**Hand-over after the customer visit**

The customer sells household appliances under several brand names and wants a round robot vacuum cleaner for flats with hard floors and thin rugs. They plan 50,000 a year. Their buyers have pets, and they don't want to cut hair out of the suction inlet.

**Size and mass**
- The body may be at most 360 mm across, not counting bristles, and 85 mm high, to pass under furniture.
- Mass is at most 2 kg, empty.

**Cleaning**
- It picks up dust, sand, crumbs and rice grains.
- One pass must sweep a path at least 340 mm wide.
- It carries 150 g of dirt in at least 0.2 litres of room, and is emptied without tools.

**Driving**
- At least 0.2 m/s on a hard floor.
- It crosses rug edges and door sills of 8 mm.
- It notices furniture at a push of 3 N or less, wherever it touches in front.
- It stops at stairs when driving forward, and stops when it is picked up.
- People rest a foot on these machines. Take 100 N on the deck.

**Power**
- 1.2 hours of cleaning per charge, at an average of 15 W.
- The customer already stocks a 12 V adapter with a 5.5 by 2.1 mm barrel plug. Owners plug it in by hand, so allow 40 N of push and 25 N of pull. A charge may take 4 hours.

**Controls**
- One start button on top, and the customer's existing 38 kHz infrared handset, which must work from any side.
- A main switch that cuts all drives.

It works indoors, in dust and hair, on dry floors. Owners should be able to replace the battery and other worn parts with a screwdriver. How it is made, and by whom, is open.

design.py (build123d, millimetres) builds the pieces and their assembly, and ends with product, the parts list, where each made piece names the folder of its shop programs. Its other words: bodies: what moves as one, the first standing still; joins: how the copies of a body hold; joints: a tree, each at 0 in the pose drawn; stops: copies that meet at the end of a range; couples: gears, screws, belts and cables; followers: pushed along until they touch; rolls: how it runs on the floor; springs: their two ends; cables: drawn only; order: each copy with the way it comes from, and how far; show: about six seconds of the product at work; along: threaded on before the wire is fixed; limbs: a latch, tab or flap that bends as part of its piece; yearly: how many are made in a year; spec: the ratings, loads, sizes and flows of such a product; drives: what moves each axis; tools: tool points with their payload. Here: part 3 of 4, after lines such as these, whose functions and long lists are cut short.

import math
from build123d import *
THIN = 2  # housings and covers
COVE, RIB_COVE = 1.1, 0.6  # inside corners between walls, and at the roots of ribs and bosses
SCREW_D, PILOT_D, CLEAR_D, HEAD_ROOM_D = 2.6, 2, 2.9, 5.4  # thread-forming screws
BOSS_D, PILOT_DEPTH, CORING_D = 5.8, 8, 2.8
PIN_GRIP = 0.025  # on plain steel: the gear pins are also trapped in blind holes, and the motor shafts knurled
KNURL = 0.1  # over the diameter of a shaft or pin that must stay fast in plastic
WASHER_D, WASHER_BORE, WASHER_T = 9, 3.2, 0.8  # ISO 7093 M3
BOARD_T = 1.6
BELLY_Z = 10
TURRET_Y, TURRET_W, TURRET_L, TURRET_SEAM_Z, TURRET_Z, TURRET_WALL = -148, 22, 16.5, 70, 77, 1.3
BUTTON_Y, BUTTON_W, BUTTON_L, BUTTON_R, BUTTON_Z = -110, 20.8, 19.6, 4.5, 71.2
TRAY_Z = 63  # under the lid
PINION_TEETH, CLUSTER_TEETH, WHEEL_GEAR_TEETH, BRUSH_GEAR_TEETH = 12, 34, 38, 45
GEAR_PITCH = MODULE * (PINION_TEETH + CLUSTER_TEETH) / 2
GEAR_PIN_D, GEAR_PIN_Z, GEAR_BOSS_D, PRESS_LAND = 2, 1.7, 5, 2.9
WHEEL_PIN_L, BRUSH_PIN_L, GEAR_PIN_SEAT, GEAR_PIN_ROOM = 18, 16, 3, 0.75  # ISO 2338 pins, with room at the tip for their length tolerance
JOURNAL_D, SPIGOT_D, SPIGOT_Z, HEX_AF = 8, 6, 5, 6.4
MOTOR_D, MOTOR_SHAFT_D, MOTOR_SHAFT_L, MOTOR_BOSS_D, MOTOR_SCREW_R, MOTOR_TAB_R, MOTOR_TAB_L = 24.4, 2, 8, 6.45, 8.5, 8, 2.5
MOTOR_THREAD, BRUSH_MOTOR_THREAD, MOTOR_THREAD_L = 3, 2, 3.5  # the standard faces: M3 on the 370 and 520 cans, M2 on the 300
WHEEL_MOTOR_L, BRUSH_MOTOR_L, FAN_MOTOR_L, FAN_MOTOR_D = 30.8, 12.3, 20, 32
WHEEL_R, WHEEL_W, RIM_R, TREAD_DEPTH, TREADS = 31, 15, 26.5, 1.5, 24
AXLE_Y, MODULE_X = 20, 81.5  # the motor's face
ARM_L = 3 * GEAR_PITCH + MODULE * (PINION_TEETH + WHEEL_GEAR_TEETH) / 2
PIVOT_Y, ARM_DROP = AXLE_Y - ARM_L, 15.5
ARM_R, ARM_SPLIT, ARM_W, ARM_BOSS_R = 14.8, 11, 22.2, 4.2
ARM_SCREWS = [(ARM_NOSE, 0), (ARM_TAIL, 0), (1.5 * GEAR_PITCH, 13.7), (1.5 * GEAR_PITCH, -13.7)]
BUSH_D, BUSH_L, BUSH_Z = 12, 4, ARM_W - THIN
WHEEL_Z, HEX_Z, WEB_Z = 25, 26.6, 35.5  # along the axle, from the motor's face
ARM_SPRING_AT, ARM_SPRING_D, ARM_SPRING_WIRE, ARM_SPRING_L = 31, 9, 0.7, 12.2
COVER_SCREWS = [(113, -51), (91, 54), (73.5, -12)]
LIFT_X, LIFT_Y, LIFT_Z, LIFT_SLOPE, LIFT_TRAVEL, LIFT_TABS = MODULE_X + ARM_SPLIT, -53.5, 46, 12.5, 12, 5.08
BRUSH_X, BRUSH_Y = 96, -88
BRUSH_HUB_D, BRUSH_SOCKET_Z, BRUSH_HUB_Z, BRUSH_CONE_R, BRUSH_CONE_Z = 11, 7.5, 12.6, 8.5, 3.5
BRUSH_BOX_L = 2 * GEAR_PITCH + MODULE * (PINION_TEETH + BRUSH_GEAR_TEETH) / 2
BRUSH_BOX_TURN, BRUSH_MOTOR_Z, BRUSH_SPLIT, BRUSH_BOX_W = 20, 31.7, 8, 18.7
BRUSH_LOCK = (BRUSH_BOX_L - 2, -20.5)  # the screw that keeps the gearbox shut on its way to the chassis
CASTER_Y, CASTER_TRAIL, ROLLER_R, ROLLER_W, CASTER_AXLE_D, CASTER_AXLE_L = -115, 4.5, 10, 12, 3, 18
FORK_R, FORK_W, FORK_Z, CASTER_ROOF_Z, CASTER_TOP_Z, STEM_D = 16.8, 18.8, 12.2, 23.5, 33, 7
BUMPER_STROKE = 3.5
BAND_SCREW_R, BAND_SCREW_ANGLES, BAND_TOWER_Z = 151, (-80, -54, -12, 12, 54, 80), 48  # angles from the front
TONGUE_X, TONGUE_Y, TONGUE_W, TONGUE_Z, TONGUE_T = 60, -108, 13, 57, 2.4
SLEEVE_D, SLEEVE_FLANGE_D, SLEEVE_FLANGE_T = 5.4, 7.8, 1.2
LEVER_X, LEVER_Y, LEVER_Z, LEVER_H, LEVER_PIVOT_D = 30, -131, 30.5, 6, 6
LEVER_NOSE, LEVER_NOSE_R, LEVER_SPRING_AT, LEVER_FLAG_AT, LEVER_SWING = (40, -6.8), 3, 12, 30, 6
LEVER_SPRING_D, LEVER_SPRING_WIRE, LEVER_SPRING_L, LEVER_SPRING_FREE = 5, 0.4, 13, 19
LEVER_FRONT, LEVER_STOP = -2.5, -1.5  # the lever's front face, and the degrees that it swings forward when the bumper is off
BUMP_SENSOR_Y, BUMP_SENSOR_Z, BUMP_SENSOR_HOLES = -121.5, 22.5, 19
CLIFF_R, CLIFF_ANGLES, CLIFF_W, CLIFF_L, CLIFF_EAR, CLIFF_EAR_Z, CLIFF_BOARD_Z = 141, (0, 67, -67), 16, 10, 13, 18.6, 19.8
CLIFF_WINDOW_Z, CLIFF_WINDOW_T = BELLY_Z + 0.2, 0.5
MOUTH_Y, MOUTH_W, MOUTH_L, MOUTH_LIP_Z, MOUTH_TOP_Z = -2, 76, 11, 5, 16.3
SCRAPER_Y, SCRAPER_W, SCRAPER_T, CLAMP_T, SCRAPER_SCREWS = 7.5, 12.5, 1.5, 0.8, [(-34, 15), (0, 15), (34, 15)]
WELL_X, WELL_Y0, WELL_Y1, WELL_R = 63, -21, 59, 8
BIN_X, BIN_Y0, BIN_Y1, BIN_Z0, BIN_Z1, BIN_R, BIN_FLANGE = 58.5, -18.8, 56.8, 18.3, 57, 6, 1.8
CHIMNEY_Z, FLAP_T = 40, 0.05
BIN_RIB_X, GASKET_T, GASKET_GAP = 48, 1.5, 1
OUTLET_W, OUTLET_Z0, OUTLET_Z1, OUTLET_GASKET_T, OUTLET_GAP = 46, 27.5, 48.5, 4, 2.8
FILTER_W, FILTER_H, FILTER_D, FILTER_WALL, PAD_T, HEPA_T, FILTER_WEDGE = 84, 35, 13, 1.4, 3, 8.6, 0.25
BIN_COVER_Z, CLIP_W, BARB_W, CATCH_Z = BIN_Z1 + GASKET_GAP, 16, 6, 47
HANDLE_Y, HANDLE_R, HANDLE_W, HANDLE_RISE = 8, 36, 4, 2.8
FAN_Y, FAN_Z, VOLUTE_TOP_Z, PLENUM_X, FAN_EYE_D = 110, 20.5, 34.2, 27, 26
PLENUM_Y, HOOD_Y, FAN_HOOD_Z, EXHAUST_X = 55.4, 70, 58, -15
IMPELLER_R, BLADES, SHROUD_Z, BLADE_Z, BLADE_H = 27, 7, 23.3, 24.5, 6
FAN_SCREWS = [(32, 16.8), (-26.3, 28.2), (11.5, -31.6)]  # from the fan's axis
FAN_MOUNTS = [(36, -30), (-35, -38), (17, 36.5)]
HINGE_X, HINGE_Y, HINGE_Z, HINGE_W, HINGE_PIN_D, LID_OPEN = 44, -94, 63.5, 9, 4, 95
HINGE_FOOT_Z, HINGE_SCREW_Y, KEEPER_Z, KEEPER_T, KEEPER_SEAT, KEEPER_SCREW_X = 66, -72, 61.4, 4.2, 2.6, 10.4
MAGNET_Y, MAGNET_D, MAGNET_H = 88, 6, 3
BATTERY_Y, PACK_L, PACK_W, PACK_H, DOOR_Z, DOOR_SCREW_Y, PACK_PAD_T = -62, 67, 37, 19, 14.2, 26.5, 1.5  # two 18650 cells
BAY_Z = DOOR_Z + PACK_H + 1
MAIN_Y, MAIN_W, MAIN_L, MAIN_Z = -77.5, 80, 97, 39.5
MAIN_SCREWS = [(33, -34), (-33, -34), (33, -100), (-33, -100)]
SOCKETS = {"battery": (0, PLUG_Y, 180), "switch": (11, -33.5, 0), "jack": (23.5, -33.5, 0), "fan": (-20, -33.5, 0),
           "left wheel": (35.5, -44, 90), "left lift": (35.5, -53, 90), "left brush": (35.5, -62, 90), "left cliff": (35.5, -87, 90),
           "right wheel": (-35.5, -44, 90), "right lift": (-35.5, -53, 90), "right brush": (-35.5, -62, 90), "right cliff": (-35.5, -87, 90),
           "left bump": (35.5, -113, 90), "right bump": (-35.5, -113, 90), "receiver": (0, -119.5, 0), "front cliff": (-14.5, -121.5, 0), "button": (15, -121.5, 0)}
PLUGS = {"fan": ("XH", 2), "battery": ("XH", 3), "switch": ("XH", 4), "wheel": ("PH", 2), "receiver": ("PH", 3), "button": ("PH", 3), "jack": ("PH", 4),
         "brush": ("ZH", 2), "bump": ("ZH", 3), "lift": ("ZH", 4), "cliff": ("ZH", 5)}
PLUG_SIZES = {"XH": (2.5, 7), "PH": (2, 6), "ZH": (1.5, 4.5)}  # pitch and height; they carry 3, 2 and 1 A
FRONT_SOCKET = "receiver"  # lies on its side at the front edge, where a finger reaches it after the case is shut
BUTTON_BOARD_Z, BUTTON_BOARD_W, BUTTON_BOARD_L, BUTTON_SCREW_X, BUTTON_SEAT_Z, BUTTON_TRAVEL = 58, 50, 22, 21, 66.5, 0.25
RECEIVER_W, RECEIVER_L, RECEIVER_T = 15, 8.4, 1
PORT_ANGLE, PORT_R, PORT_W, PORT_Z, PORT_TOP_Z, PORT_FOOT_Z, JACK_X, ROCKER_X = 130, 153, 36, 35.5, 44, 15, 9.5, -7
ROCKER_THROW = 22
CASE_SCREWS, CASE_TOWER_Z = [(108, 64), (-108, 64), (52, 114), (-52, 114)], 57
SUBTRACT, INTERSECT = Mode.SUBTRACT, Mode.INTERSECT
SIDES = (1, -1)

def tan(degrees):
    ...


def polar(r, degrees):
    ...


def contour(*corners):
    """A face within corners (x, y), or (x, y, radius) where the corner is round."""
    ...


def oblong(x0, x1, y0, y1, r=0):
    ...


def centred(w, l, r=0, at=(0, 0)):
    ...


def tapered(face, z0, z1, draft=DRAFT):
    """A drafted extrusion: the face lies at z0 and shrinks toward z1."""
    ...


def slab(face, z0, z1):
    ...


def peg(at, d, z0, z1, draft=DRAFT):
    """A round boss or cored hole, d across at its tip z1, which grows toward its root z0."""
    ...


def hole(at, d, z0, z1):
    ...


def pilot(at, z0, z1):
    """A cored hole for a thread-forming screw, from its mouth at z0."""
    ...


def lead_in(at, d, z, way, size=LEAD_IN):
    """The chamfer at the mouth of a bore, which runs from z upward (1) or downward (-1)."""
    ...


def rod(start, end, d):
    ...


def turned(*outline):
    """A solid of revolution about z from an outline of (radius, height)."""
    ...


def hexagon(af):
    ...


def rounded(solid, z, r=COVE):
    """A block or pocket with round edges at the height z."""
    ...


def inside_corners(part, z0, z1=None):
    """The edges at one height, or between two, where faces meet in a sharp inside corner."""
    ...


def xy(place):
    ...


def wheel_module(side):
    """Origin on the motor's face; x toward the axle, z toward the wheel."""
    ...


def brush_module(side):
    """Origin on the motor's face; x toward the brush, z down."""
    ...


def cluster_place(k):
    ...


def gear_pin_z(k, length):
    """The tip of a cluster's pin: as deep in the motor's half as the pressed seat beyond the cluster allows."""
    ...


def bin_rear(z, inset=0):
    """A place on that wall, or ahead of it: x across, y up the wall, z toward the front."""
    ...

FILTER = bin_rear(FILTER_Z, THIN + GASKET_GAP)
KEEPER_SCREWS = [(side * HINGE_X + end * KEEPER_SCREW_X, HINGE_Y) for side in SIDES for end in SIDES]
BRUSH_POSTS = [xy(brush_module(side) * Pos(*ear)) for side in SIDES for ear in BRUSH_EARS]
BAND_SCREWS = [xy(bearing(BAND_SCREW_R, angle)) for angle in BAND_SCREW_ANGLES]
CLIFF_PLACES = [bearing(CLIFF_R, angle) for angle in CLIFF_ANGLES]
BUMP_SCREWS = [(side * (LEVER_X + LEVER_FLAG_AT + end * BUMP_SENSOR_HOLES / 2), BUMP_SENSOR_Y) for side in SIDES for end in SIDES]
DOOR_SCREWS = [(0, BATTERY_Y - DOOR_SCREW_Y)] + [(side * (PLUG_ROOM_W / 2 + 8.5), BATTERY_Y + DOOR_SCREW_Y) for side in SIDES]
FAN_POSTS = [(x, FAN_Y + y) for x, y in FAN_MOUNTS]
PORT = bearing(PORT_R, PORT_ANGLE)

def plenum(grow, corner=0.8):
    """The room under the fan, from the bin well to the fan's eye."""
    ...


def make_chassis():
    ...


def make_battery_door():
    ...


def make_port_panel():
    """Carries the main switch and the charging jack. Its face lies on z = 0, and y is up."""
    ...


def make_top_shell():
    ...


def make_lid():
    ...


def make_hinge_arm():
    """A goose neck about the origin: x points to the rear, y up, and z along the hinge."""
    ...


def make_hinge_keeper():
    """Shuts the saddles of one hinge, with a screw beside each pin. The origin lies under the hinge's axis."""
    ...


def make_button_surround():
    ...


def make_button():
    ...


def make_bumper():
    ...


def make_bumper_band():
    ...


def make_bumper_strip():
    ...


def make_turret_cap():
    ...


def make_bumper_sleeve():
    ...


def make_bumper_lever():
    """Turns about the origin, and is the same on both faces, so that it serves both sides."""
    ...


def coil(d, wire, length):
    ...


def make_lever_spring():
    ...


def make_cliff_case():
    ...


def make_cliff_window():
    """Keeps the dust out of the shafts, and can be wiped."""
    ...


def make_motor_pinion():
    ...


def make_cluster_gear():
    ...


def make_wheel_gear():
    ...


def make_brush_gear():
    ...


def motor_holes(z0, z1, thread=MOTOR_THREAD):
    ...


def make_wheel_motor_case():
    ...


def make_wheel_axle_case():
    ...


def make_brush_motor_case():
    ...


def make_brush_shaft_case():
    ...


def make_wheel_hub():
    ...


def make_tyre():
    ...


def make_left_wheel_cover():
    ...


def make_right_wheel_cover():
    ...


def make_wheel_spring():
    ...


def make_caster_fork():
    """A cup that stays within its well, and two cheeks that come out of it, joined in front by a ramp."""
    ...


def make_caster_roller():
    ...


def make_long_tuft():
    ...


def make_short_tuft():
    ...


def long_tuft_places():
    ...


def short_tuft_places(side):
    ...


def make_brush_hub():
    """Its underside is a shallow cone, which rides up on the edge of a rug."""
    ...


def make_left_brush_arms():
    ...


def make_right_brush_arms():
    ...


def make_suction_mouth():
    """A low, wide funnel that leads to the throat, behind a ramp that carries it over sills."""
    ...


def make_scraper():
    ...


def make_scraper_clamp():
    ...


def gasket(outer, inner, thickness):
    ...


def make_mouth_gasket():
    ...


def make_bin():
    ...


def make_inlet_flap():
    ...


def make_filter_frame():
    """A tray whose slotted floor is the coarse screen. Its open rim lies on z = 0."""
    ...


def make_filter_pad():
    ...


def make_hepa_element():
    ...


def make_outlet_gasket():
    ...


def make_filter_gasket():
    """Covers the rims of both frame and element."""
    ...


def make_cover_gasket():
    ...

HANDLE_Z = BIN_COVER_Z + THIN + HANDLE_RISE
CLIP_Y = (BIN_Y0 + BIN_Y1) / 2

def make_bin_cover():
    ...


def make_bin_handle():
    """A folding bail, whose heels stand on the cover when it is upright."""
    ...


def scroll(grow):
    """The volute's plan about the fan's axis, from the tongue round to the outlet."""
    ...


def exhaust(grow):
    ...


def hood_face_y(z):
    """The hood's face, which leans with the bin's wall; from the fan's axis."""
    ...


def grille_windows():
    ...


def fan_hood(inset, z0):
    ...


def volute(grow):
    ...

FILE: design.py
def make_fan_housing():
    deck, front, nose = FAN_Z + THIN, WELL_Y1 - FAN_Y, hood_face_y(FAN_Z + THIN)
    x = PLENUM_X + THIN + 0.8
    sill = oblong(-x - 2, x + 2, front + 9, front + 15)
    heel = slab(sill, FAN_Z, deck) + (fan_hood(0, deck) & slab(sill, deck, deck + 3))  # where the hood's rear wall stands on the deck
    with BuildPart() as housing:
        add(slab(contour((-x, nose, 1.2), (x, nose, 1.2), (x, front + 7, 1), (41, front + 12, 3), (41, 14, 20), (21, 41, 5), (-14, 39, 10), (-33, 35.5, 4), (-40, 10, 10), (-40, front + 7, 3), (-x, front + 7, 1)), FAN_Z, deck))
        add([tapered(volute(THIN), deck, VOLUTE_TOP_Z)] + [peg(at, BOSS_D, deck, VOLUTE_TOP_Z) for at in FAN_SCREWS])
        add(tapered(volute(0), VOLUTE_TOP_Z, deck), mode=SUBTRACT)
        fillet(inside_corners(housing.part, deck), COVE)
        add([rounded(fan_hood(0, deck), FAN_HOOD_Z), heel.fillet(COVE, inside_corners(heel, deck))])
        add([rounded(fan_hood(THIN, FAN_Z), FAN_HOOD_Z - THIN), hole((0, 0), FAN_EYE_D + 2.6, FAN_Z, deck)], mode=SUBTRACT)
        add(grille_windows() + [pilot(at, VOLUTE_TOP_Z, deck + 1) for at in FAN_SCREWS] + [hole(at, CLEAR_D, FAN_Z, deck) for at in FAN_MOUNTS], mode=SUBTRACT)
    return housing.part


def make_fan_cover():
    top = VOLUTE_TOP_Z + THIN
    with BuildPart() as cover:
        with BuildSketch(Plane.XY.offset(VOLUTE_TOP_Z)):
            add([scroll(THIN), exhaust(THIN)])
            with Locations(*FAN_SCREWS):
                Circle(4)
                Circle(CLEAR_D / 2, mode=SUBTRACT)
        extrude(amount=THIN)
        add(peg((0, 0), FAN_MOTOR_D + 3.2, top, top + 8) - peg((0, 0), FAN_MOTOR_D + 0.3, top + 8, top))  # the motor's cup
        add(slab(scroll(-0.15) - scroll(-1.2), VOLUTE_TOP_Z - 1.2, VOLUTE_TOP_Z))  # locating lip
        add(motor_holes(VOLUTE_TOP_Z, top), mode=SUBTRACT)
    return cover.part


def blade():
    """A backward-curved blade for a fan that turns anticlockwise."""
    spine = Edge.make_three_point_arc(polar(13.5, 0), polar(20.5, -34), polar(IMPELLER_R - 1.8, -62))
    sides = [[spine.position_at(t) + spine.tangent_at(t).cross(Vector(0, 0, end * 0.7)) for t in (0, 0.5, 1)] for end in SIDES]
    face = Face(Wire([Edge.make_three_point_arc(*sides[0]), Edge.make_line(sides[0][2], sides[1][2]), Edge.make_three_point_arc(*sides[1][::-1]), Edge.make_line(sides[1][0], sides[0][0])]))
    return face if face.normal_at().Z > 0 else -face


def make_impeller():
    back_z, bore = BLADE_Z + BLADE_H, (MOTOR_SHAFT_D - PIN_GRIP) / 2
    with BuildPart() as impeller:
        add(turned((bore, back_z + 3), (2.6, back_z + 3), (2.7, back_z + 1.5, 0.75), (IMPELLER_R, back_z + 1.5), (IMPELLER_R, back_z), (3.6, back_z, 0.75), (2.4, back_z - 3), (bore, back_z - 3)))
        add(lead_in((0, 0), MOTOR_SHAFT_D, back_z + 3, -1, 0.3), mode=SUBTRACT)
        with PolarLocations(0, BLADES):
            add(tapered(blade(), back_z, BLADE_Z))
        fillet(inside_corners(impeller.part, back_z), 0.75)
    return impeller.part


def make_impeller_shroud():
    eye = FAN_EYE_D / 2
    with BuildPart() as shroud:
        add(turned((eye - 0.5, FAN_Z + 0.6), (eye + 0.7, FAN_Z + 0.6), (eye + 0.8, SHROUD_Z), (IMPELLER_R, SHROUD_Z), (IMPELLER_R, BLADE_Z + 0.6), (IMPELLER_R - 1, BLADE_Z + 0.6), (IMPELLER_R - 1.1, BLADE_Z), (eye - 0.3, BLADE_Z, 0.8)))
    return shroud.part


def make_fan_gasket():
    return gasket(plenum(2.6), plenum(-0.6), GASKET_T)


def make_battery_pad():
    with BuildPart() as foam:
        with BuildSketch():
            RectangleRounded(PACK_L - 7, 20, 2)
        extrude(amount=PACK_PAD_T)
    return foam.part


# ================================================================ bare boards
def bare_board(outline, holes, thickness=BOARD_T):
    with BuildPart() as board:
        with BuildSketch():
            add(outline)
            for at in holes:
                with Locations(at):
                    Circle(CLEAR_D / 2, mode=SUBTRACT)
        extrude(amount=thickness)
    return board.part


def main_outline():
    return centred(MAIN_W, MAIN_L, 3, (0, MAIN_Y))


def button_outline():
    return centred(BUTTON_BOARD_W, BUTTON_BOARD_L, 2)


def receiver_outline():
    return centred(RECEIVER_W, RECEIVER_L, 3.4)


def cliff_outline():
    return centred(2 * (CLIFF_EAR + 4), CLIFF_L + 1, 2)


BUTTON_BOARD_HOLES, CLIFF_BOARD_HOLES = [(end * BUTTON_SCREW_X, 0) for end in SIDES], [(-CLIFF_EAR, 0)]


def make_main_board():
    return bare_board(main_outline(), MAIN_SCREWS)


def make_button_board():
    return bare_board(button_outline(), BUTTON_BOARD_HOLES)


def make_receiver_board():
    return bare_board(receiver_outline(), [], RECEIVER_T)


def make_cliff_board():
    return bare_board(cliff_outline(), CLIFF_BOARD_HOLES)


# ================================================================ bought parts
def can_motor(d, length, thread=MOTOR_THREAD):
    """A brushed motor: its face on z = 0, with two threads along y. Plus on the terminal at -x turns the shaft clockwise, seen from its end."""
    with BuildPart() as motor:
        add(turned((0, -length - 1.2), (3, -length - 1.2), (3, -length), (d / 2 - 0.5, -length), (d / 2 - 0.5, 2.5 - length), (d / 2, 2.5 - length), (d / 2, 0, 0.9), (MOTOR_BOSS_D / 2, 0), (MOTOR_BOSS_D / 2, 1.2),
                   (MOTOR_SHAFT_D / 2 + 0.02, 1.2), (MOTOR_SHAFT_D / 2 + 0.02, -length + 1), (0, -length + 1)))
        add([slab(centred(0.4, 2.4, 0, (end * MOTOR_TAB_R, 0)), -length - MOTOR_TAB_L, -length) for end in SIDES])  # terminals
        add([hole((0, end * MOTOR_SCREW_R), thread, 0, -MOTOR_THREAD_L) for end in SIDES], mode=SUBTRACT)
    return motor.part


def pin(d, length, z=0):
    with BuildPart() as dowel:
        add(hole((0, 0), d, z, z + length))
        chamfer(dowel.edges().filter_by(GeomType.CIRCLE), d / 10)
    return dowel.part


def knurled_pin(d, length, knurl_l, z=0, plain_l=0.5):
    """A pin with a straight knurl behind the plain length at its upper end."""
    with BuildPart() as dowel:
        add(pin(d, length, z))
        with BuildSketch(Plane.XY.offset(z + length - plain_l - knurl_l)):
            Polygon(*[polar((d + KNURL * (-1) ** k) / 2, 15 * k) for k in range(24)], align=None)
        extrude(amount=knurl_l)
    return dowel.part


def motor_shaft(length):
    return knurled_pin(MOTOR_SHAFT_D, MOTOR_SHAFT_L + length - 1.1, 2.5, 1.1 - length, 2.2)


def screw(d, length, head_d, head_h, point):
    """A pan-head screw with a cross recess; its head stands on z = 0."""
    with BuildPart() as part:
        add(turned((0, -length), (d / 2 - point * 0.48, -length), (d / 2, point - length), (d / 2, 0), (head_d / 2, 0), (head_d / 2, head_h, head_h * 0.55), (0, head_h)))
        with PolarLocations(0, 2, angular_range=180):
            add(slab(centred(head_d * 0.52, head_d * 0.12), head_h * 0.4, head_h), mode=SUBTRACT)
    return part.part


def tapping_screw(length):
    return screw(SCREW_D, length, 4.9, 2.16, 2.08)


def make_brush_motor_screw():
    return screw(BRUSH_MOTOR_THREAD, 4, 4, 1.6, 0.4)


def make_motor_screw():
    """A button head, M3 x 5, low enough to clear the impeller."""
    r = MOTOR_THREAD / 2
    with BuildPart() as part:
        add(turned((0, -5), (r - 0.35, -5), (r, -4.64), (r, 0), (2.85, 0), (2.85, 0.25), (2.3, 1.15, 2), (1.3, 1.65), (0, 1.65)))
        add(slab(hexagon(2), 0.5, 1.65), mode=SUBTRACT)
    return part.part


def make_washer():
    return coil(WASHER_D, (WASHER_D - WASHER_BORE) / 2, WASHER_T)


def make_wheel_bush():
    with BuildPart() as bush:
        add(coil(BUSH_D, (BUSH_D - JOURNAL_D) / 2, BUSH_L))
        chamfer(bush.edges().filter_by(GeomType.CIRCLE), 0.3)
    return bush.part


def make_magnet():
    with BuildPart() as magnet:
        add(hole((0, 0), MAGNET_D, 0, MAGNET_H))
        chamfer(magnet.edges().filter_by(GeomType.CIRCLE), 0.15)
    return magnet.part


def make_battery_pack():
    with BuildPart() as pack:
        with BuildSketch(Plane.YZ):
            SlotOverall(PACK_W, PACK_H)
        extrude(amount=PACK_L / 2, both=True)
        fillet(pack.faces().filter_by(Axis.X).edges(), 1)
    return pack.part


def make_bump_sensor():
    """A slotted optical switch with two ears; the flag passes along y."""
    with BuildPart() as sensor:
        add([slab(centred(BUMP_SENSOR_HOLES + 5.6, 6.2, 3), 0, 2.5), slab(centred(13, 6.2), 0, 10.5)])
        add([slab(centred(5, 8), 3, 11)] + [hole((end * BUMP_SENSOR_HOLES / 2, 0), CLEAR_D, 0, 3) for end in SIDES], mode=SUBTRACT)
    return sensor.part


LIFT_HINGE = (-5.4, 5.3)  # of the microswitch's lever, from the middle between its holes


def make_lift_switch():
    with BuildPart() as case:
        add(slab(oblong(-6.4, 6.4, -1.5, 5), -2.9, 2.9))
        add([slab(centred(0.5, 3.5, 0, (x, -3.25)), -0.6, 0.6) for x in (-LIFT_TABS, 0, LIFT_TABS)])  # terminals
        add([hole((x, 0), 2, -3, 3) for x in (-3.25, 3.25)] + [hole(LIFT_HINGE, 1.3, -1.7, 1.7)], mode=SUBTRACT)
    return case.part


def make_lift_switch_lever():
    with BuildPart() as lever:
        add([hole((0, 0), 1.2, -1.6, 1.6), slab(oblong(0, 10.8, -0.15, 0.15), -1.6, 1.6)])
    return lever.part


def make_tact_switch():
    with BuildPart() as body:
        add(slab(centred(6, 6), 0, 3.5))
        add([slab(centred(1.6, 0.7, 0, (a * 3.7, b * 2.25)), 0, 0.3) for a in SIDES for b in SIDES])  # gull-wing terminals
        add(hole((0, 0), 3.6, 2.7 - BUTTON_TRAVEL, 3.5), mode=SUBTRACT)
    return body.part


def make_tact_plunger():
    return pin(3.5, 4.3, 2.7)


def make_main_switch():
    """A rocker switch for a cut-out of 13.5 x 8.5; its rim seats on z = 0."""
    with BuildPart() as housing:
        add([slab(centred(15, 10.5, 1), 0, 1.5), slab(centred(13.2, 8.2), -10.5, 0)])
        with BuildSketch(Plane.XZ):  # snap wedges
            Polygon((6.55, -THIN), (7.2, -THIN - 0.1), (6.55, -6.8), align=None)
            mirror(about=Plane.YZ)
        extrude(amount=1.9, both=True)
        add([slab(centred(0.8, 2.8, 0, (x, 0)), -16.5, -10.5) for x in (0, 5)])  # tabs
        add([slab(centred(11.2, 6.8), -4, 2), rod((0, -3.85, 0.75), (0, 3.85, 0.75), 1.3)], mode=SUBTRACT)
    return housing.part


def make_main_switch_rocker():
    r = 5.45
    with BuildPart() as rocker:
        with BuildSketch(Plane.XZ):
            Circle(r)
            Polygon((0, 1.05), (r, 2.1), (r, -2), (-r, -2), (-r, 2.1), align=None, mode=INTERSECT)
        extrude(amount=3.25, both=True)
        add(rod((0, -3.8, 0), (0, 3.8, 0), 1.2))
    return rocker.part


def make_charging_jack():
    """A panel socket for the 5.5 x 2.1 barrel plug."""
    with BuildPart() as jack:
        add(turned((0, -13), (3.25, -13), (3.25, -8), (4, -8), (4, 0), (5, 0), (5, 2), (2.85, 2), (2.85, -7), (1, -7), (1, 0.5), (0, 0.5)))
    return jack.part


def make_jack_nut():
    with BuildPart() as nut:
        with BuildSketch():
            add(hexagon(13))
            Circle(4, mode=SUBTRACT)
        extrude(amount=4)
    return nut.part


# ================================================================ where the pieces stand
UPSIDE_DOWN, UPRIGHT, ALONG_X, ALONG_Y = Rot(180, 0, 0), Rot(90, 0, 0), Rot(0, 90, 0), Rot(-90, 0, 0)
WHEEL_MODULES, BRUSH_MODULES = [wheel_module(side) for side in SIDES], [brush_module(side) for side in SIDES]
AXLES, BRUSH_SHAFTS = [module * Pos(ARM_L, 0) for module in WHEEL_MODULES], [module * Pos(BRUSH_BOX_L, 0) for module in BRUSH_MODULES]
BRUSHES = [Pos(side * BRUSH_X, BRUSH_Y) for side in SIDES]

FAN, CASTER, BUTTON = Pos(0, FAN_Y), Pos(0, CASTER_Y), Pos(0, BUTTON_Y)
FAN_MOTOR = FAN * Pos(0, 0, VOLUTE_TOP_Z + THIN) * UPSIDE_DOWN
ROLLER = CASTER * Pos(0, CASTER_TRAIL, ROLLER_R) * ALONG_X
LEVERS = [Pos(side * LEVER_X, LEVER_Y, LEVER_Z) * Rot(0, 90 - 90 * side, 0) for side in SIDES]
LEVER_SPRINGS = [lever * Pos(LEVER_SPRING_AT, 1) * ALONG_Y for lever in LEVERS]
WHEEL_SPRINGS = [Pos(side * (MODULE_X + ARM_SPLIT), PIVOT_Y + ARM_SPRING_AT, WHEEL_R + ARM_R) for side in SIDES]
BUMP_SENSORS = [Pos(side * (LEVER_X + LEVER_FLAG_AT), BUMP_SENSOR_Y, BUMP_SENSOR_Z) for side in SIDES]
LIFT_SWITCHES = [Location(Plane((side * LIFT_X, LIFT_Y, LIFT_Z), x_dir=(side, 0, 0), z_dir=(0, side, 0))) for side in SIDES]
LIFT_LEVERS = [switch * Pos(*LIFT_HINGE) * Rot(0, 0, LIFT_SLOPE) for switch in LIFT_SWITCHES]
CLIFF_BOARDS = [place * Pos(0, 0, CLIFF_BOARD_Z + BOARD_T) * Rot(0, 180, 0) for place in CLIFF_PLACES]
HINGES = [Location(Plane((side * HINGE_X, HINGE_Y, HINGE_Z), x_dir=(0, 1, 0), z_dir=(1, 0, 0))) for side in SIDES]
SLEEVES = [Pos(side * TONGUE_X, TONGUE_Y, TONGUE_Z - 0.3 - THIN) for side in SIDES]
PANEL = PORT * Pos(0, 0, PORT_Z) * UPRIGHT
ROCKER = PANEL * Pos(ROCKER_X, 0, 0.75)
OUTLET_GASKET = bin_rear((OUTLET_Z0 + OUTLET_Z1) / 2, -OUTLET_GAP)
WASHERS = [Pos(side * LEVER_X, LEVER_Y, LEVER_Z + LEVER_H / 2 + 0.3) for side in SIDES] + [CASTER * Pos(0, 0, CASTER_TOP_Z + 0.3)]
CLUSTERS = [module * cluster_place(k) for modules, count in ((WHEEL_MODULES, 3), (BRUSH_MODULES, 2)) for module in modules for k in range(count)]


def from_above(points, z):
    return [Pos(x, y, z) for x, y in points]


def from_below(points, z):
    return [Pos(x, y, z) * UPSIDE_DOWN for x, y in points]


def both_sides(x, y):
    return [(side * x, y) for side in SIDES]


# The short thread-forming screws, by their job.
SCREWS = {"left gearbox": [WHEEL_MODULES[0] * place for place in from_below(ARM_SCREWS, ARM_SPLIT - THIN)],
          "right gearbox": [WHEEL_MODULES[1] * place for place in from_below(ARM_SCREWS, ARM_SPLIT - THIN)],
          "left wheel": [AXLES[0] * Pos(0, 0, WEB_Z + THIN)], "right wheel": [AXLES[1] * Pos(0, 0, WEB_Z + THIN)],
          "left brush": from_below([xy(BRUSHES[0])], BRUSH_SOCKET_Z - 1.5), "right brush": from_below([xy(BRUSHES[1])], BRUSH_SOCKET_Z - 1.5),
          "wheel covers": from_above([(side * x, y) for side in SIDES for x, y in COVER_SCREWS], WHEEL_R + THIN),
          "levers": [washer * Pos(0, 0, WASHER_T) for washer in WASHERS[:2]], "caster": [WASHERS[2] * Pos(0, 0, WASHER_T)],
          "bump sensors": from_above(BUMP_SCREWS, BUMP_SENSOR_Z + 2.5),
          "cliff sensors": from_above([xy(place * Pos(CLIFF_EAR, 0)) for place in CLIFF_PLACES], CLIFF_BOARD_Z + BOARD_T),
          "fan cover": [FAN * place for place in from_above(FAN_SCREWS, VOLUTE_TOP_Z + THIN)], "fan": from_above(FAN_POSTS, FAN_Z + THIN),
          "main board": from_above(MAIN_SCREWS, MAIN_Z + BOARD_T), "button board": from_below(both_sides(BUTTON_SCREW_X, BUTTON_Y), BUTTON_BOARD_Z - BOARD_T),
          "keepers": from_below(KEEPER_SCREWS, KEEPER_Z - KEEPER_SEAT), "lid": from_below(both_sides(HINGE_X, HINGE_SCREW_Y), HINGE_Z),
          "case": from_below(CASE_SCREWS, CASE_TOWER_Z - THIN), "band": from_below(BAND_SCREWS, BAND_TOWER_Z - THIN), "door": from_below(DOOR_SCREWS, DOOR_Z - THIN),
          "left brush gearbox": [BRUSH_MODULES[0] * place for place in from_below([BRUSH_LOCK], BRUSH_SPLIT - THIN)],
          "right brush gearbox": [BRUSH_MODULES[1] * place for place in from_below([BRUSH_LOCK], BRUSH_SPLIT - THIN)]}
MEDIUM_SCREWS = from_above(BRUSH_POSTS, BRUSH_MOTOR_Z - BRUSH_SPLIT + THIN) + from_below(SCRAPER_SCREWS, BELLY_Z - SCRAPER_T - CLAMP_T)

if __name__ == "__main__":
    short_screw, medium_screw, long_screw, motor_screw, brush_motor_screw = tapping_screw(8), tapping_screw(10), tapping_screw(12), make_motor_screw(), make_brush_motor_screw()
    wheel_motor, wheel_shaft, brush_motor, brush_shaft = can_motor(MOTOR_D, WHEEL_MOTOR_L), motor_shaft(WHEEL_MOTOR_L), can_motor(MOTOR_D, BRUSH_MOTOR_L, BRUSH_MOTOR_THREAD), motor_shaft(BRUSH_MOTOR_L)
    pinion, cluster, wheel_gear, brush_gear = make_motor_pinion(), make_cluster_gear(), make_wheel_gear(), make_brush_gear()
    wheel_pin, brush_pin, handle_pin = pin(GEAR_PIN_D, WHEEL_PIN_L), pin(GEAR_PIN_D, BRUSH_PIN_L), knurled_pin(GEAR_PIN_D, 10, 4)
    wheel_motor_case, wheel_axle_case, bush, wheel_hub, tyre, wheel_spring = make_wheel_motor_case(), make_wheel_axle_case(), make_wheel_bush(), make_wheel_hub(), make_tyre(), make_wheel_spring()
    brush_motor_case, brush_shaft_case, brush_hub, long_tuft, short_tuft = make_brush_motor_case(), make_brush_shaft_case(), make_brush_hub(), make_long_tuft(), make_short_tuft()
    lever, lever_spring, sleeve, washer, bump_sensor = make_bumper_lever(), make_lever_spring(), make_bumper_sleeve(), make_washer(), make_bump_sensor()
    lift_switch, lift_lever, cliff_case, cliff_window, cliff_board = make_lift_switch(), make_lift_switch_lever(), make_cliff_case(), make_cliff_window(), make_cliff_board()
    hinge_arm, keeper, magnet = make_hinge_arm(), make_hinge_keeper(), make_magnet()
    assembly = Compound(children=[
        Pos() * make_chassis(),  # Chassis-1
        Pos() * make_top_shell(),  # Top shell-1
        Pos() * make_lid(),  # Lid-1
        *[place * hinge_arm for place in HINGES],  # Hinge arm
        *[Pos(side * HINGE_X, HINGE_Y, KEEPER_Z) * keeper for side in SIDES],  # Hinge keeper
        *[Pos(0, MAGNET_Y, z) * magnet for z in (TRAY_Z - MAGNET_H, TRAY_Z + 0.2)],  # Magnet
        BUTTON * make_button_surround(),  # Button surround-1
        BUTTON * make_button(),  # Button-1
        BUTTON * Pos(0, 0, BUTTON_BOARD_Z - BOARD_T) * make_button_board(),  # Button board-1
        BUTTON * Pos(0, 0, BUTTON_BOARD_Z) * make_tact_switch(),  # Tact switch-1
        BUTTON * Pos(0, 0, BUTTON_BOARD_Z) * make_tact_plunger(),  # Tact switch plunger-1
        Pos() * make_bumper(),  # Bumper-1
        Pos() * make_bumper_band(),  # Bumper band-1
        Pos() * make_bumper_strip(),  # Bumper strip-1
        Pos() * make_turret_cap(),  # Turret cap-1
        Pos(0, TURRET_Y, TURRET_SEAM_Z) * make_receiver_board(),  # Receiver board-1
        *[place * sleeve for place in SLEEVES],  # Bumper sleeve
        *[place * lever for place in LEVERS],  # Bumper lever
        *[place * lever_spring for place in LEVER_SPRINGS],  # Lever spring
        *[place * bump_sensor for place in BUMP_SENSORS],  # Bump sensor
        *[place * cliff_case for place in CLIFF_PLACES],  # Cliff case
        *[place * Pos(0, 0, CLIFF_WINDOW_Z) * cliff_window for place in CLIFF_PLACES],  # Cliff window
        *[place * cliff_board for place in CLIFF_BOARDS],  # Cliff board
        *[place * wheel_motor_case for place in WHEEL_MODULES],  # Wheel motor case
        *[place * wheel_axle_case for place in WHEEL_MODULES],  # Wheel axle case
        *[place * wheel_motor for place in WHEEL_MODULES],  # Wheel motor
        *[place * wheel_shaft for place in WHEEL_MODULES],  # Wheel motor shaft
        *[place * pinion for place in WHEEL_MODULES + BRUSH_MODULES],  # Motor pinion
        *[place * cluster for place in CLUSTERS],  # Cluster gear
        *[place * Pos((k + 1) * GEAR_PITCH, 0, gear_pin_z(k, WHEEL_PIN_L)) * wheel_pin for place in WHEEL_MODULES for k in range(3)],  # Wheel gear pin
        *[place * wheel_gear for place in AXLES],  # Wheel gear
        *[place * Pos(0, 0, BUSH_Z) * bush for place in AXLES],  # Wheel bush
        *[place * wheel_hub for place in AXLES],  # Wheel hub
        *[place * tyre for place in AXLES],  # Tyre
        *[place * wheel_spring for place in WHEEL_SPRINGS],  # Wheel spring
        Pos() * make_left_wheel_cover(),  # Left wheel cover-1
        Pos() * make_right_wheel_cover(),  # Right wheel cover-1
        *[place * lift_switch for place in LIFT_SWITCHES],  # Lift switch
        *[place * lift_lever for place in LIFT_LEVERS],  # Lift switch lever
        CASTER * make_caster_fork(),  # Caster fork-1
        ROLLER * make_caster_roller(),  # Caster roller-1
        ROLLER * Pos(0, 0, -CASTER_AXLE_L / 2) * knurled_pin(CASTER_AXLE_D, CASTER_AXLE_L, 2, 0, 0.3),  # Caster axle-1
        *[place * brush_motor_case for place in BRUSH_MODULES],  # Brush motor case
        *[place * brush_shaft_case for place in BRUSH_MODULES],  # Brush shaft case
        *[place * brush_motor for place in BRUSH_MODULES],  # Brush motor
        *[place * brush_shaft for place in BRUSH_MODULES],  # Brush motor shaft
        *[place * Pos((k + 1) * GEAR_PITCH, 0, gear_pin_z(k, BRUSH_PIN_L)) * brush_pin for place in BRUSH_MODULES for k in range(2)],  # Brush gear pin
        *[place * brush_gear for place in BRUSH_SHAFTS],  # Brush gear
        *[place * Rot(0, 0, -side * BRUSH_BOX_TURN) * brush_hub for side, place in zip(SIDES, BRUSHES)],  # Brush hub
        BRUSHES[0] * make_left_brush_arms(),  # Left brush arms-1
        BRUSHES[1] * make_right_brush_arms(),  # Right brush arms-1
        *[brush * place * long_tuft for brush in BRUSHES for place in long_tuft_places()],  # Long tuft
        *[brush * place * short_tuft for side, brush in zip(SIDES, BRUSHES) for place in short_tuft_places(side)],  # Short tuft
        Pos() * make_suction_mouth(),  # Suction mouth-1
        Pos() * make_scraper(),  # Scraper-1
        Pos(0, 0, BELLY_Z - SCRAPER_T - CLAMP_T) * make_scraper_clamp(),  # Scraper clamp-1
        Pos(0, 0, MOUTH_TOP_Z) * make_mouth_gasket(),  # Mouth gasket-1
        Pos() * make_bin(),  # Bin-1
        Pos(0, 0, CHIMNEY_Z) * make_inlet_flap(),  # Inlet flap-1
        FILTER * make_filter_frame(),  # Filter frame-1
        FILTER * make_hepa_element(),  # HEPA element-1
        FILTER * Pos(0, 0, HEPA_T) * make_filter_pad(),  # Filter pad-1
        FILTER * Pos(0, 0, -GASKET_T) * make_filter_gasket(),  # Filter gasket-1
        OUTLET_GASKET * make_outlet_gasket(),  # Outlet gasket-1
        Pos() * make_bin_cover(),  # Bin cover-1
        Pos(0, 0, BIN_COVER_Z - GASKET_T) * make_cover_gasket(),  # Cover gasket-1
        Pos() * make_bin_handle(),  # Bin handle-1
        *[Pos(side * (HANDLE_R - 5), HANDLE_Y, HANDLE_Z) * Rot(0, 90 * side, 0) * handle_pin for side in SIDES],  # Handle pin
        FAN * make_fan_housing(),  # Fan housing-1
        FAN * make_fan_cover(),  # Fan cover-1
        FAN * make_impeller(),  # Impeller-1
        FAN * make_impeller_shroud(),  # Impeller shroud-1
        FAN_MOTOR * can_motor(FAN_MOTOR_D, FAN_MOTOR_L),  # Fan motor-1
        FAN_MOTOR * motor_shaft(FAN_MOTOR_L),  # Fan motor shaft-1
        Pos(0, 0, FAN_Z - GASKET_T) * make_fan_gasket(),  # Fan gasket-1
        Pos(0, 0, MAIN_Z) * make_main_board(),  # Main board-1
        Pos(0, BATTERY_Y, DOOR_Z + PACK_H / 2) * make_battery_pack(),  # Battery pack-1
        Pos(0, BATTERY_Y, BAY_Z - PACK_PAD_T) * make_battery_pad(),  # Battery pad-1
        Pos() * make_battery_door(),  # Battery door-1
        PANEL * make_port_panel(),  # Port panel-1
        PANEL * Pos(ROCKER_X, 0) * make_main_switch(),  # Main switch-1
        ROCKER * Rot(0, -ROCKER_THROW / 2, 0) * make_main_switch_rocker(),  # Main switch rocker-1
        PANEL * Pos(JACK_X, 0) * make_charging_jack(),  # Charging jack-1
        PANEL * Pos(JACK_X, 0, -THIN) * UPSIDE_DOWN * make_jack_nut(),  # Jack nut-1
        *[place * washer for place in WASHERS],  # Washer
        *[place * Pos(0, end * MOTOR_SCREW_R, THIN) * motor_screw for place in [*WHEEL_MODULES, FAN_MOTOR] for end in SIDES],  # Motor screw, nylon patch
        *[place * Pos(0, end * MOTOR_SCREW_R, THIN) * brush_motor_screw for place in BRUSH_MODULES for end in SIDES],  # Brush motor screw, nylon patch
        *[place * short_screw for places in SCREWS.values() for place in places],  # Short screw
        *[place * medium_screw for place in MEDIUM_SCREWS],  # Medium screw
        *[place * Pos(0, 0, -SLEEVE_FLANGE_T) * UPSIDE_DOWN * long_screw for place in SLEEVES],  # Long screw
    ])


# ================================================================ the product
UP, DOWN, FRONT, REAR = [0, 0, 1], [0, 0, -1], [0, -1, 0], [0, 1, 0]
HANDS = [(0, 1, "left"), (1, -1, "right")]  # place in a list of copies, side, name
MOTOR_SCREW, BRUSH_MOTOR_SCREW = "Motor screw, nylon patch", "Brush motor screw, nylon patch"
WHITE, GREY, BLACK, NATURAL = "#f4f4f4 plastic", "#55585c plastic", "black plastic", "#ece8dc plastic"


def point(place, *offset):
    return [round(v, 2) for v in (place * Pos(*offset) if offset else place).position]


def heading(place, *way):
    return [round(b - a, 3) for a, b in zip(place.position, (place * Pos(*way)).position)]


def copies(name, count, skip=0):
    return [f"{name}-{skip + k + 1}" for k in range(count)]


def screws(*jobs):
    every = [job for job, places in SCREWS.items() for _ in places]
    return [f"Short screw-{k + 1}" for k, job in enumerate(every) if job in jobs]


def made(material, finish, folder=None, **words):
    return {"folder": folder, "material": material, "finish": finish, **words}


def bought(name, finish, material, grams, **words):
    return {"bought": name, "finish": finish, "material": material, "grams": grams, **words}


def motor(piece, name, grams, shaft_grams, thread=MOTOR_THREAD):
    threads = [{"male": False, "d": thread, "pitch": {2: 0.4, 3: 0.5}[thread], "from": [0, end * MOTOR_SCREW_R, 0], "to": [0, end * MOTOR_SCREW_R, -MOTOR_THREAD_L]} for end in SIDES]
    return {piece: bought(name, "zinc steel", "steel", grams, threads=threads), piece + " shaft": bought(name, "steel", "steel", shaft_grams)}


def hinge(name, on, at, axis, **words):
    return {"name": name, "type": "hinge", "on": on, "moves": name, "at": at, "axis": axis, **words}


def put(what, way=None, travel=30, **words):
    step = {"put": [what] if isinstance(what, str) else what, **words}
    return {**step, "from": way, "travel": travel} if way else step


def group(name, *steps):
    return {"group": name, "steps": list(steps)}


def gear_train(drive, hand, on, module, axis, pinion, clusters, gear, gear_teeth):
    """The bodies, hinges and meshes from a motor's shaft to its output gear."""
    name = f"{hand} {drive}"
    shafts = [f"{name} motor"] + [f"{name} cluster {k + 1}" for k in range(len(clusters))] + [name]
    gears = [pinion, *clusters, gear]
    places = [point(module, k * GEAR_PITCH, 0) for k in range(len(gears) - 1)]
    ratios = [-CLUSTER_TEETH / PINION_TEETH] * len(clusters) + [-gear_teeth / PINION_TEETH]
    return ({shaft: [copy] for shaft, copy in zip(shafts, gears)}, [hinge(shaft, on, at, axis) for shaft, at in zip(shafts, places)],
            [{"follows": shafts[k], "drive": shafts[k + 1], "ratio": ratio, "between": gears[k:k + 2]} for k, ratio in enumerate(ratios)])


def wheel_steps(k, side, hand):
    """The gears are stacked on pins that stand fast in the axle case, and the motor's half closes over them."""
    out, into, n = [side, 0, 0], [-side, 0, 0], k + 1
    return [group(f"{hand} wheel motor", put(f"Wheel motor case-{n}"), put([f"Wheel motor-{n}", f"Wheel motor shaft-{n}"], into), put(copies(MOTOR_SCREW, 2, 2 * k), out), put(f"Motor pinion-{n}", out)),
            group(f"{hand} wheel", put(f"Wheel hub-{n}"), put(f"Tyre-{n}", in_place="poured")),  # injection moulded over the hub
            group(f"{hand} wheel module", put(f"Wheel axle case-{n}"), put(f"Wheel bush-{n}", into), put(copies("Wheel gear pin", 3, 3 * k), into), put(f"Wheel gear-{n}", into, 40),
                  *[put(gear, into) for gear in reversed(copies("Cluster gear", 3, 3 * k))], put(f"@{hand} wheel motor", into, 40),
                  put(screws(f"{hand} gearbox"), into, 50), put(f"@{hand} wheel", out), put(screws(f"{hand} wheel"), out)),
            group(f"{hand} wheel cover", put(f"{hand.title()} wheel cover-1"), put([f"Lift switch-{n}", f"Lift switch lever-{n}"], DOWN))]


def brush_steps(k, side, hand):
    n = k + 1
    return [group(f"{hand} brush motor", put(f"Brush motor case-{n}"), put([f"Brush motor-{n}", f"Brush motor shaft-{n}"], UP), put(copies(BRUSH_MOTOR_SCREW, 2, 2 * k), DOWN), put(f"Motor pinion-{n + 2}", DOWN)),
            group(f"{hand} brush gearbox", put(f"Brush shaft case-{n}"), put(copies("Brush gear pin", 2, 2 * k), UP), put(f"Brush gear-{n}", UP),
                  *[put(gear, UP) for gear in reversed(copies("Cluster gear", 2, 6 + 2 * k))], put(f"@{hand} brush motor", UP), put(screws(f"{hand} brush gearbox"), UP)),
            group(f"{hand} side brush", put([f"Brush hub-{n}", *copies("Long tuft", 2, 2 * k), *copies("Short tuft", 2, 2 * k)]), put(f"{hand.title()} brush arms-1", in_place="poured")),  # injection moulded over them
            group(f"{hand} lever", put(f"Bumper lever-{n}"), put(f"Lever spring-{n}", REAR))]


def plug_of(socket):
    return PLUGS[socket.split()[-1]]


def lead(socket, pin, d, colour, *corners, body="frame", carried=3):
    """A wire from its plug on the main board: straight to the height of its first corner, or forward out of the front socket, then round each corner to its terminal.
    pin counts half pitches from the plug's middle; the body carries the last points of the way."""
    (x, y, turn), (pitch, height) = SOCKETS[socket], PLUG_SIZES[plug_of(socket)[0]]
    below = corners[0][2] < MAIN_Z
    plug = Vector(x, y, MAIN_Z - height if below else MAIN_Z + BOARD_T + height) + Vector(polar(pin * pitch / 2, turn))
    stations = [plug, Vector(plug.X, plug.Y, corners[0][2]), *map(Vector, corners)]
    if socket == FRONT_SOCKET:
        stations[:2] = Vector(plug.X, y - 6.5, corners[0][2]), Vector(plug.X, y - 14, corners[0][2])
    way = [(stations[0], (stations[1] - stations[0]).normalized())]
    for before, corner, after in zip(stations, stations[1:], stations[2:]):
        into, out = (corner - before).normalized(), (after - corner).normalized()
        reach = 3.3 * d * tan(into.get_angle(out) / 2)
        way += [(corner - into * reach, into), (corner + out * reach, out)]
    way.append((stations[-1], out))
    return {"d": d, "finish": f"{colour} plastic", "through": [[body if k >= len(way) - carried else "frame", [round(v, 2) for v in at], [round(v, 3) for v in on]] for k, (at, on) in enumerate(way)]}


def dropping(place, z):
    """The corners of a lead that runs at the height z and then turns square to its terminal."""
    return (*xy(place), z), tuple(place.position)


PIECES = {
    "Chassis": made("ABS", WHITE), "Top shell": made("ABS", WHITE), "Lid": made("ABS", WHITE), "Bumper": made("ABS", WHITE), "Bumper band": made("ABS", WHITE),
    "Bumper strip": made("TPE", "#3c3c3e rubber"), "Turret cap": made("PC", "#f0f0f0 plastic"), "Button": made("ABS", "#4a4a4c plastic"), "Button surround": made("ABS", "#707072 plastic"),
    "Hinge arm": made("PA6-GF30", WHITE), "Hinge keeper": made("ABS", WHITE), "Battery door": made("ABS", WHITE), "Port panel": made("ABS", WHITE),
    "Bumper sleeve": made("acetal (POM)", NATURAL), "Bumper lever": made("acetal (POM)", BLACK), "Lever spring": made("spring steel", "steel"), "Cliff case": made("ABS", BLACK), "Cliff window": made("PC", "clear"),
    "Wheel motor case": made("ABS", BLACK), "Wheel axle case": made("ABS", BLACK), "Wheel hub": made("ABS", GREY), "Tyre": made("TPE", "black rubber"), "Wheel spring": made("spring steel", "steel"),
    "Left wheel cover": made("ABS", BLACK), "Right wheel cover": made("ABS", BLACK), "Caster fork": made("acetal (POM)", BLACK), "Caster roller": made("acetal (POM)", NATURAL),
    "Motor pinion": made("acetal (POM)", NATURAL), "Cluster gear": made("acetal (POM)", NATURAL), "Wheel gear": made("acetal (POM)", NATURAL), "Brush gear": made("acetal (POM)", NATURAL),
    "Brush motor case": made("ABS", BLACK), "Brush shaft case": made("ABS", BLACK), "Brush hub": made("ABS", BLACK), "Left brush arms": made("TPE", "#2a2a2c rubber"), "Right brush arms": made("TPE", "#2a2a2c rubber"),
    "Suction mouth": made("ABS", GREY), "Scraper": made("TPE", "grey rubber"), "Scraper clamp": made("stainless steel 304", "steel"),
    "Bin": made("ABS", GREY), "Bin cover": made("ABS", GREY), "Bin handle": made("ABS", WHITE), "Inlet flap": made("PET", "clear", flexible=True), "Filter frame": made("PP", WHITE),
    "Filter pad": made("foam", "black foam"), "Filter gasket": made("foam", "black foam"), "Mouth gasket": made("foam", "black foam"), "Outlet gasket": made("foam", "black foam"), "Cover gasket": made("foam", "black foam"),
    "Fan gasket": made("foam", "black foam"), "Battery pad": made("foam", "black foam"),
    "Fan housing": made("ABS", BLACK), "Fan cover": made("ABS", BLACK), "Impeller": made("ABS", NATURAL), "Impeller shroud": made("ABS", NATURAL),
    "Main board": made("FR4", "green plastic"), "Button board": made("FR4", "green plastic"), "Receiver board": made("FR4", "green plastic"), "Cliff board": made("FR4", "green plastic"),
}
for name, piece in PIECES.items():
    piece["folder"] = name.lower().replace(" ", "_")
MICROSWITCH, ROCKER_SWITCH = "lever microswitch 12.8 x 5.8, 3 A", "snap-in rocker switch 15 x 10.5, 1-pole, 6 A at 12 V"
TACT_SWITCH = "tactile switch 6 x 6 x 7, surface mount, 1.6 N"
PIECES |= {
    **motor("Wheel motor", "brushed DC motor 370, 7.4 V, 6000 rpm, 2 W, knurled shaft", 50, 0.9), **motor("Brush motor", "brushed DC motor 300, 7.4 V, 5000 rpm, 0.5 W, knurled shaft", 21.5, 0.45, BRUSH_MOTOR_THREAD),
    **motor("Fan motor", "brushed DC motor 520, 7.4 V, 13000 rpm, 8 W, knurled shaft", 54, 0.65),
    "Battery pack": bought("Li-ion battery pack 2 x 18650, 7.4 V 3.2 Ah, with protection and thermistor", "blue plastic", "lithium-ion cells", 104),
    "Bump sensor": bought("slotted optical switch with ears and leads, 5 mm gap, 3.3 V", BLACK, "PC", 1.5),
    "Lift switch": bought(MICROSWITCH, BLACK, "PBT", 0.45), "Lift switch lever": bought(MICROSWITCH, "steel", "stainless spring steel 301", 0.1),
    "Main switch": bought(ROCKER_SWITCH, BLACK, "PA6", 1.4), "Main switch rocker": bought(ROCKER_SWITCH, BLACK, "PA6", 0.5),
    "Tact switch": bought(TACT_SWITCH, BLACK, "PA6", 0.25), "Tact switch plunger": bought(TACT_SWITCH, BLACK, "PA6", 0.05),
    "HEPA element": bought("pleated HEPA filter element E10, 81 x 32 x 8.6", "white paper", "paper", 4),
    "Long tuft": bought("tuft of nylon bristles 0.25, 74 long", "#262628 plastic", "PA6", 0.3, flexible=True), "Short tuft": bought("tuft of nylon bristles 0.25, 38 long", "#262628 plastic", "PA6", 0.15, flexible=True),
    "Wheel bush": bought("sintered bronze bush 8 x 12 x 4", "bronze", "sintered bronze", 1.7), "Washer": bought("large or penny washer ISO7093 M3, 9 x 0.8, zinc steel", "zinc steel", "steel", 0.35),
    "Charging jack": {"bought": "JACK 5.5x2.1"}, "Jack nut": {"bought": "ISO4035 M8x1"}, "Magnet": {"bought": "MAGNET 6x3"},
    "Wheel gear pin": {"bought": "ISO2338 2x18"}, "Brush gear pin": {"bought": "ISO2338 2x16"},
    "Handle pin": bought("knurled pin 2 x 10, for plastics", "steel", "steel", 0.25), "Caster axle": bought("knurled pin 3 x 18, for plastics", "steel", "steel", 1),
    MOTOR_SCREW: {"bought": "ISO7380 M3x5"}, BRUSH_MOTOR_SCREW: {"bought": "ISO7045 M2x4"}, "Short screw": {"bought": "TAPPING 2.6x8"}, "Medium screw": {"bought": "TAPPING 2.6x10"}, "Long screw": {"bought": "TAPPING 2.6x12"},
}

BODIES = {"frame": ["Chassis-1"],
          "bumper": ["Bumper-1", "Bumper band-1", "Bumper strip-1", "Turret cap-1", "Receiver board-1", *screws("band")],
          "lid": ["Lid-1", *copies("Hinge arm", 2), "Magnet-2", *screws("lid")],
          "button": ["Button-1", "Tact switch plunger-1"], "main switch": ["Main switch rocker-1"],
          "caster": ["Caster fork-1", "Caster axle-1", "Washer-3", *screws("caster")], "caster roller": ["Caster roller-1"],
          "fan": ["Fan motor shaft-1", "Impeller-1", "Impeller shroud-1"],
          "bin": ["Bin-1", "Bin cover-1", "Cover gasket-1", "Inlet flap-1", "Filter frame-1", "HEPA element-1", "Filter pad-1", "Filter gasket-1", *copies("Handle pin", 2)], "bin handle": ["Bin handle-1"]}
# The shroud is welded by ultrasound; the gaskets, the cliff windows, the battery pad and the strip are self-adhesive; the lift switches and the receiver board are fixed with hot melt.
JOINS = [["Bumper strip-1", "Bumper-1", "glue"], ["Turret cap-1", "Bumper-1", "glue"], ["Receiver board-1", "Bumper-1", "glue"], ["Magnet-1", "Top shell-1", "glue"], ["Magnet-2", "Lid-1", "glue"],
         ["Button-1", "Tact switch plunger-1", "rests"], ["Tact switch-1", "Button board-1", "solder"], ["Main switch-1", "Port panel-1", "snap"], ["Caster axle-1", "Caster fork-1", "press"],
         ["Impeller-1", "Fan motor shaft-1", "press"], ["Impeller shroud-1", "Impeller-1", "weld"], ["Fan gasket-1", "Fan housing-1", "glue"], ["Mouth gasket-1", "Suction mouth-1", "glue"],
         ["Battery pad-1", "Chassis-1", "glue"], ["Bin cover-1", "Bin-1", "snap"], ["Cover gasket-1", "Bin cover-1", "glue"], ["Outlet gasket-1", "Fan housing-1", "glue"],
         ["Filter gasket-1", "HEPA element-1", "glue"], ["Inlet flap-1", "Bin-1", "glue"],  # the flap is glued along its front edge only
         *[[pin_copy, "Bin cover-1", "press"] for pin_copy in copies("Handle pin", 2)], *[[window, case, "glue"] for window, case in zip(copies("Cliff window", 3), copies("Cliff case", 3))]]
JOINTS = [{"name": "bumper", "type": "slide", "on": "frame", "moves": "bumper", "at": [0, TONGUE_Y, TONGUE_Z], "axis": REAR, "range": [0, BUMPER_STROKE]},  # a blow on one side also skews it by about 1 degree
          hinge("lid", "frame", [0, HINGE_Y, HINGE_Z], [1, 0, 0], range=[0, LID_OPEN], holds_by="hand"),  # the magnets hold it shut, and open it leans on its stops past the centre
          {"name": "button", "type": "slide", "on": "frame", "moves": "button", "at": [0, BUTTON_Y, BUTTON_Z], "axis": DOWN, "range": [0, BUTTON_TRAVEL], "holds_by": ["Tact switch-1", "Tact switch plunger-1"]},
          hinge("main switch", "frame", point(ROCKER), UP, range=[0, ROCKER_THROW], holds_by=["Main switch-1", "Main switch rocker-1"]),
          hinge("caster", "frame", point(CASTER, 0, 0, CASTER_ROOF_Z), UP), hinge("caster roller", "caster", point(ROLLER), [1, 0, 0]), hinge("fan", "frame", point(FAN_MOTOR), UP),
          {"name": "bin", "type": "slide", "on": "frame", "moves": "bin", "at": [0, CLIP_Y, BIN_Z0], "axis": UP, "range": [0, 60], "comes_out": True, "after": {"lid": LID_OPEN}, "holds_by": "hand"},  # a hand seats it with 10 N, and the lid's ribs keep it down
          hinge("bin handle", "bin", [0, HANDLE_Y, HANDLE_Z], [1, 0, 0], range=[0, 90], after={"lid": LID_OPEN}, holds_by="hand")]
STOPS = [{"joint": "bumper", "at": at, "between": ["Bumper-1", "Bumper sleeve-1"]} for at in (0, BUMPER_STROKE)] + [
    {"joint": "lid", "at": 0, "between": ["Lid-1", "Top shell-1"]}, {"joint": "lid", "at": LID_OPEN, "between": ["Hinge arm-1", "Top shell-1"]},
    {"joint": "button", "at": BUTTON_TRAVEL, "between": ["Tact switch plunger-1", "Tact switch-1"]},
    {"joint": "bin", "at": 0, "between": ["Bin-1", "Chassis-1"]}] + [{"joint": "bin handle", "at": at, "between": ["Bin handle-1", "Bin cover-1"]} for at in (0, 90)]
COUPLES, FOLLOWERS, SPRINGS = [], [], []
DRIVES = [{"joint": "fan", "by": ["Fan motor-1", "Fan motor shaft-1"], "rated": 0.004, "peak": 0.02, "speed": 13000 * 6}]

for k, side, hand in HANDS:
    n, arm, wheel, brush, bump, lift = k + 1, f"{hand} suspension", f"{hand} wheel", f"{hand} brush", f"{hand} bump lever", f"{hand} lift switch"
    BODIES |= {arm: [f"Wheel motor case-{n}", f"Wheel axle case-{n}", f"Wheel motor-{n}", f"Wheel bush-{n}", *copies("Wheel gear pin", 3, 3 * k), *copies(MOTOR_SCREW, 2, 2 * k), *screws(f"{hand} gearbox")],
               bump: [f"Bumper lever-{n}"], lift: [f"Lift switch lever-{n}"]}
    JOINTS += [hinge(arm, "frame", point(WHEEL_MODULES[k]), [-1, 0, 0], range=[0, ARM_DROP], lifted=True), hinge(wheel, arm, point(AXLES[k]), [1, 0, 0]), hinge(brush, "frame", point(BRUSH_SHAFTS[k]), [0, 0, -side]),
               hinge(bump, "frame", point(LEVERS[k]), [0, 0, side], range=[LEVER_STOP, LEVER_SWING]), hinge(lift, "frame", point(LIFT_LEVERS[k]), [0, -side, 0], range=[0, LIFT_TRAVEL])]
    for train in (gear_train("wheel", hand, arm, WHEEL_MODULES[k], [1, 0, 0], f"Motor pinion-{n}", copies("Cluster gear", 3, 3 * k), f"Wheel gear-{n}", WHEEL_GEAR_TEETH),
                  gear_train("brush", hand, "frame", BRUSH_MODULES[k], [0, 0, -side], f"Motor pinion-{n + 2}", copies("Cluster gear", 2, 6 + 2 * k), f"Brush gear-{n}", BRUSH_GEAR_TEETH)):
        BODIES |= train[0]
        JOINTS += train[1]
        COUPLES += train[2]
    inserts = [f"Brush hub-{n}", *copies("Long tuft", 2, 2 * k), *copies("Short tuft", 2, 2 * k)]
    BODIES[wheel] += [f"Wheel hub-{n}", f"Tyre-{n}", *screws(wheel)]
    BODIES[brush] += [f"{hand.title()} brush arms-1", *inserts, *screws(brush)]
    BODIES[f"{wheel} motor"].append(f"Wheel motor shaft-{n}")
    BODIES[f"{brush} motor"].append(f"Brush motor shaft-{n}")
    JOINS += [[f"Motor pinion-{n}", f"Wheel motor shaft-{n}", "press"], [f"Motor pinion-{n + 2}", f"Brush motor shaft-{n}", "press"], [f"Wheel bush-{n}", f"Wheel axle case-{n}", "press"],
              [f"Tyre-{n}", f"Wheel hub-{n}", "overmould"], [f"Lift switch-{n}", f"{hand.title()} wheel cover-1", "glue"], *[[f"{hand.title()} brush arms-1", insert, "overmould"] for insert in inserts],
              *[[copy, f"Wheel axle case-{n}", "press"] for copy in copies("Wheel gear pin", 3, 3 * k)], *[[copy, f"Brush shaft case-{n}", "press"] for copy in copies("Brush gear pin", 2, 2 * k)]]
    STOPS += [{"joint": arm, "at": at, "between": [f"Wheel axle case-{n}", f"{hand.title()} wheel cover-1"]} for at in (0, ARM_DROP)] + [{"joint": bump, "at": LEVER_STOP, "between": [f"Bumper lever-{n}", "Chassis-1"]}]
    FOLLOWERS += [{"joint": bump, "between": [f"Bumper lever-{n}", "Bumper-1"], "toward": -1}, {"joint": lift, "between": [f"Lift switch lever-{n}", f"Wheel axle case-{n}", f"Wheel motor case-{n}"], "toward": -1}]
    SPRINGS += [{"copy": f"Lever spring-{n}", "from": [bump, point(LEVER_SPRINGS[k])], "to": ["frame", point(LEVER_SPRINGS[k], 0, 0, LEVER_SPRING_L)]},
                {"copy": f"Wheel spring-{n}", "from": [arm, point(WHEEL_SPRINGS[k])], "to": ["frame", point(WHEEL_SPRINGS[k], 0, 0, ARM_SPRING_L)]}]
    DRIVES += [{"joint": wheel, "by": [f"Wheel motor-{n}", f"Wheel motor shaft-{n}"], "rated": 0.1, "peak": 0.26, "speed": 460},
               {"joint": brush, "by": [f"Brush motor-{n}", f"Brush motor shaft-{n}"], "rated": 0.014, "peak": 0.05, "speed": 960}]

PANEL_OUT, PANEL_IN = heading(PANEL, 0, 0, 1), heading(PANEL, 0, 0, -1)
# Gears, gear pins and the caster's stem are greased as they go in.
ORDER = [
    *[step for hand in HANDS for step in wheel_steps(*hand) + brush_steps(*hand)],
    group("caster", put("Caster fork-1"), put("Caster roller-1", DOWN), put("Caster axle-1", [1, 0, 0], 40)),
    group("impeller", put("Impeller-1"), put("Impeller shroud-1", DOWN)),
    group("fan", put("Fan cover-1"), put(["Fan motor-1", "Fan motor shaft-1"], UP), put(copies(MOTOR_SCREW, 2, 4), DOWN), put("@impeller", DOWN), put("Fan housing-1", DOWN, 50),
          put(screws("fan cover"), UP), put("Fan gasket-1", DOWN), put("Outlet gasket-1", heading(OUTLET_GASKET, 0, 0, 1))),
    group("port panel", put("Port panel-1"), put("Charging jack-1", PANEL_OUT), put("Jack nut-1", PANEL_IN), put(["Main switch-1", "Main switch rocker-1"], PANEL_OUT)),
    group("filter", put("Filter frame-1"), put("Filter pad-1", heading(FILTER, 0, 0, -1)), put("HEPA element-1", heading(FILTER, 0, 0, -1)), put("Filter gasket-1", heading(FILTER, 0, 0, -1))),
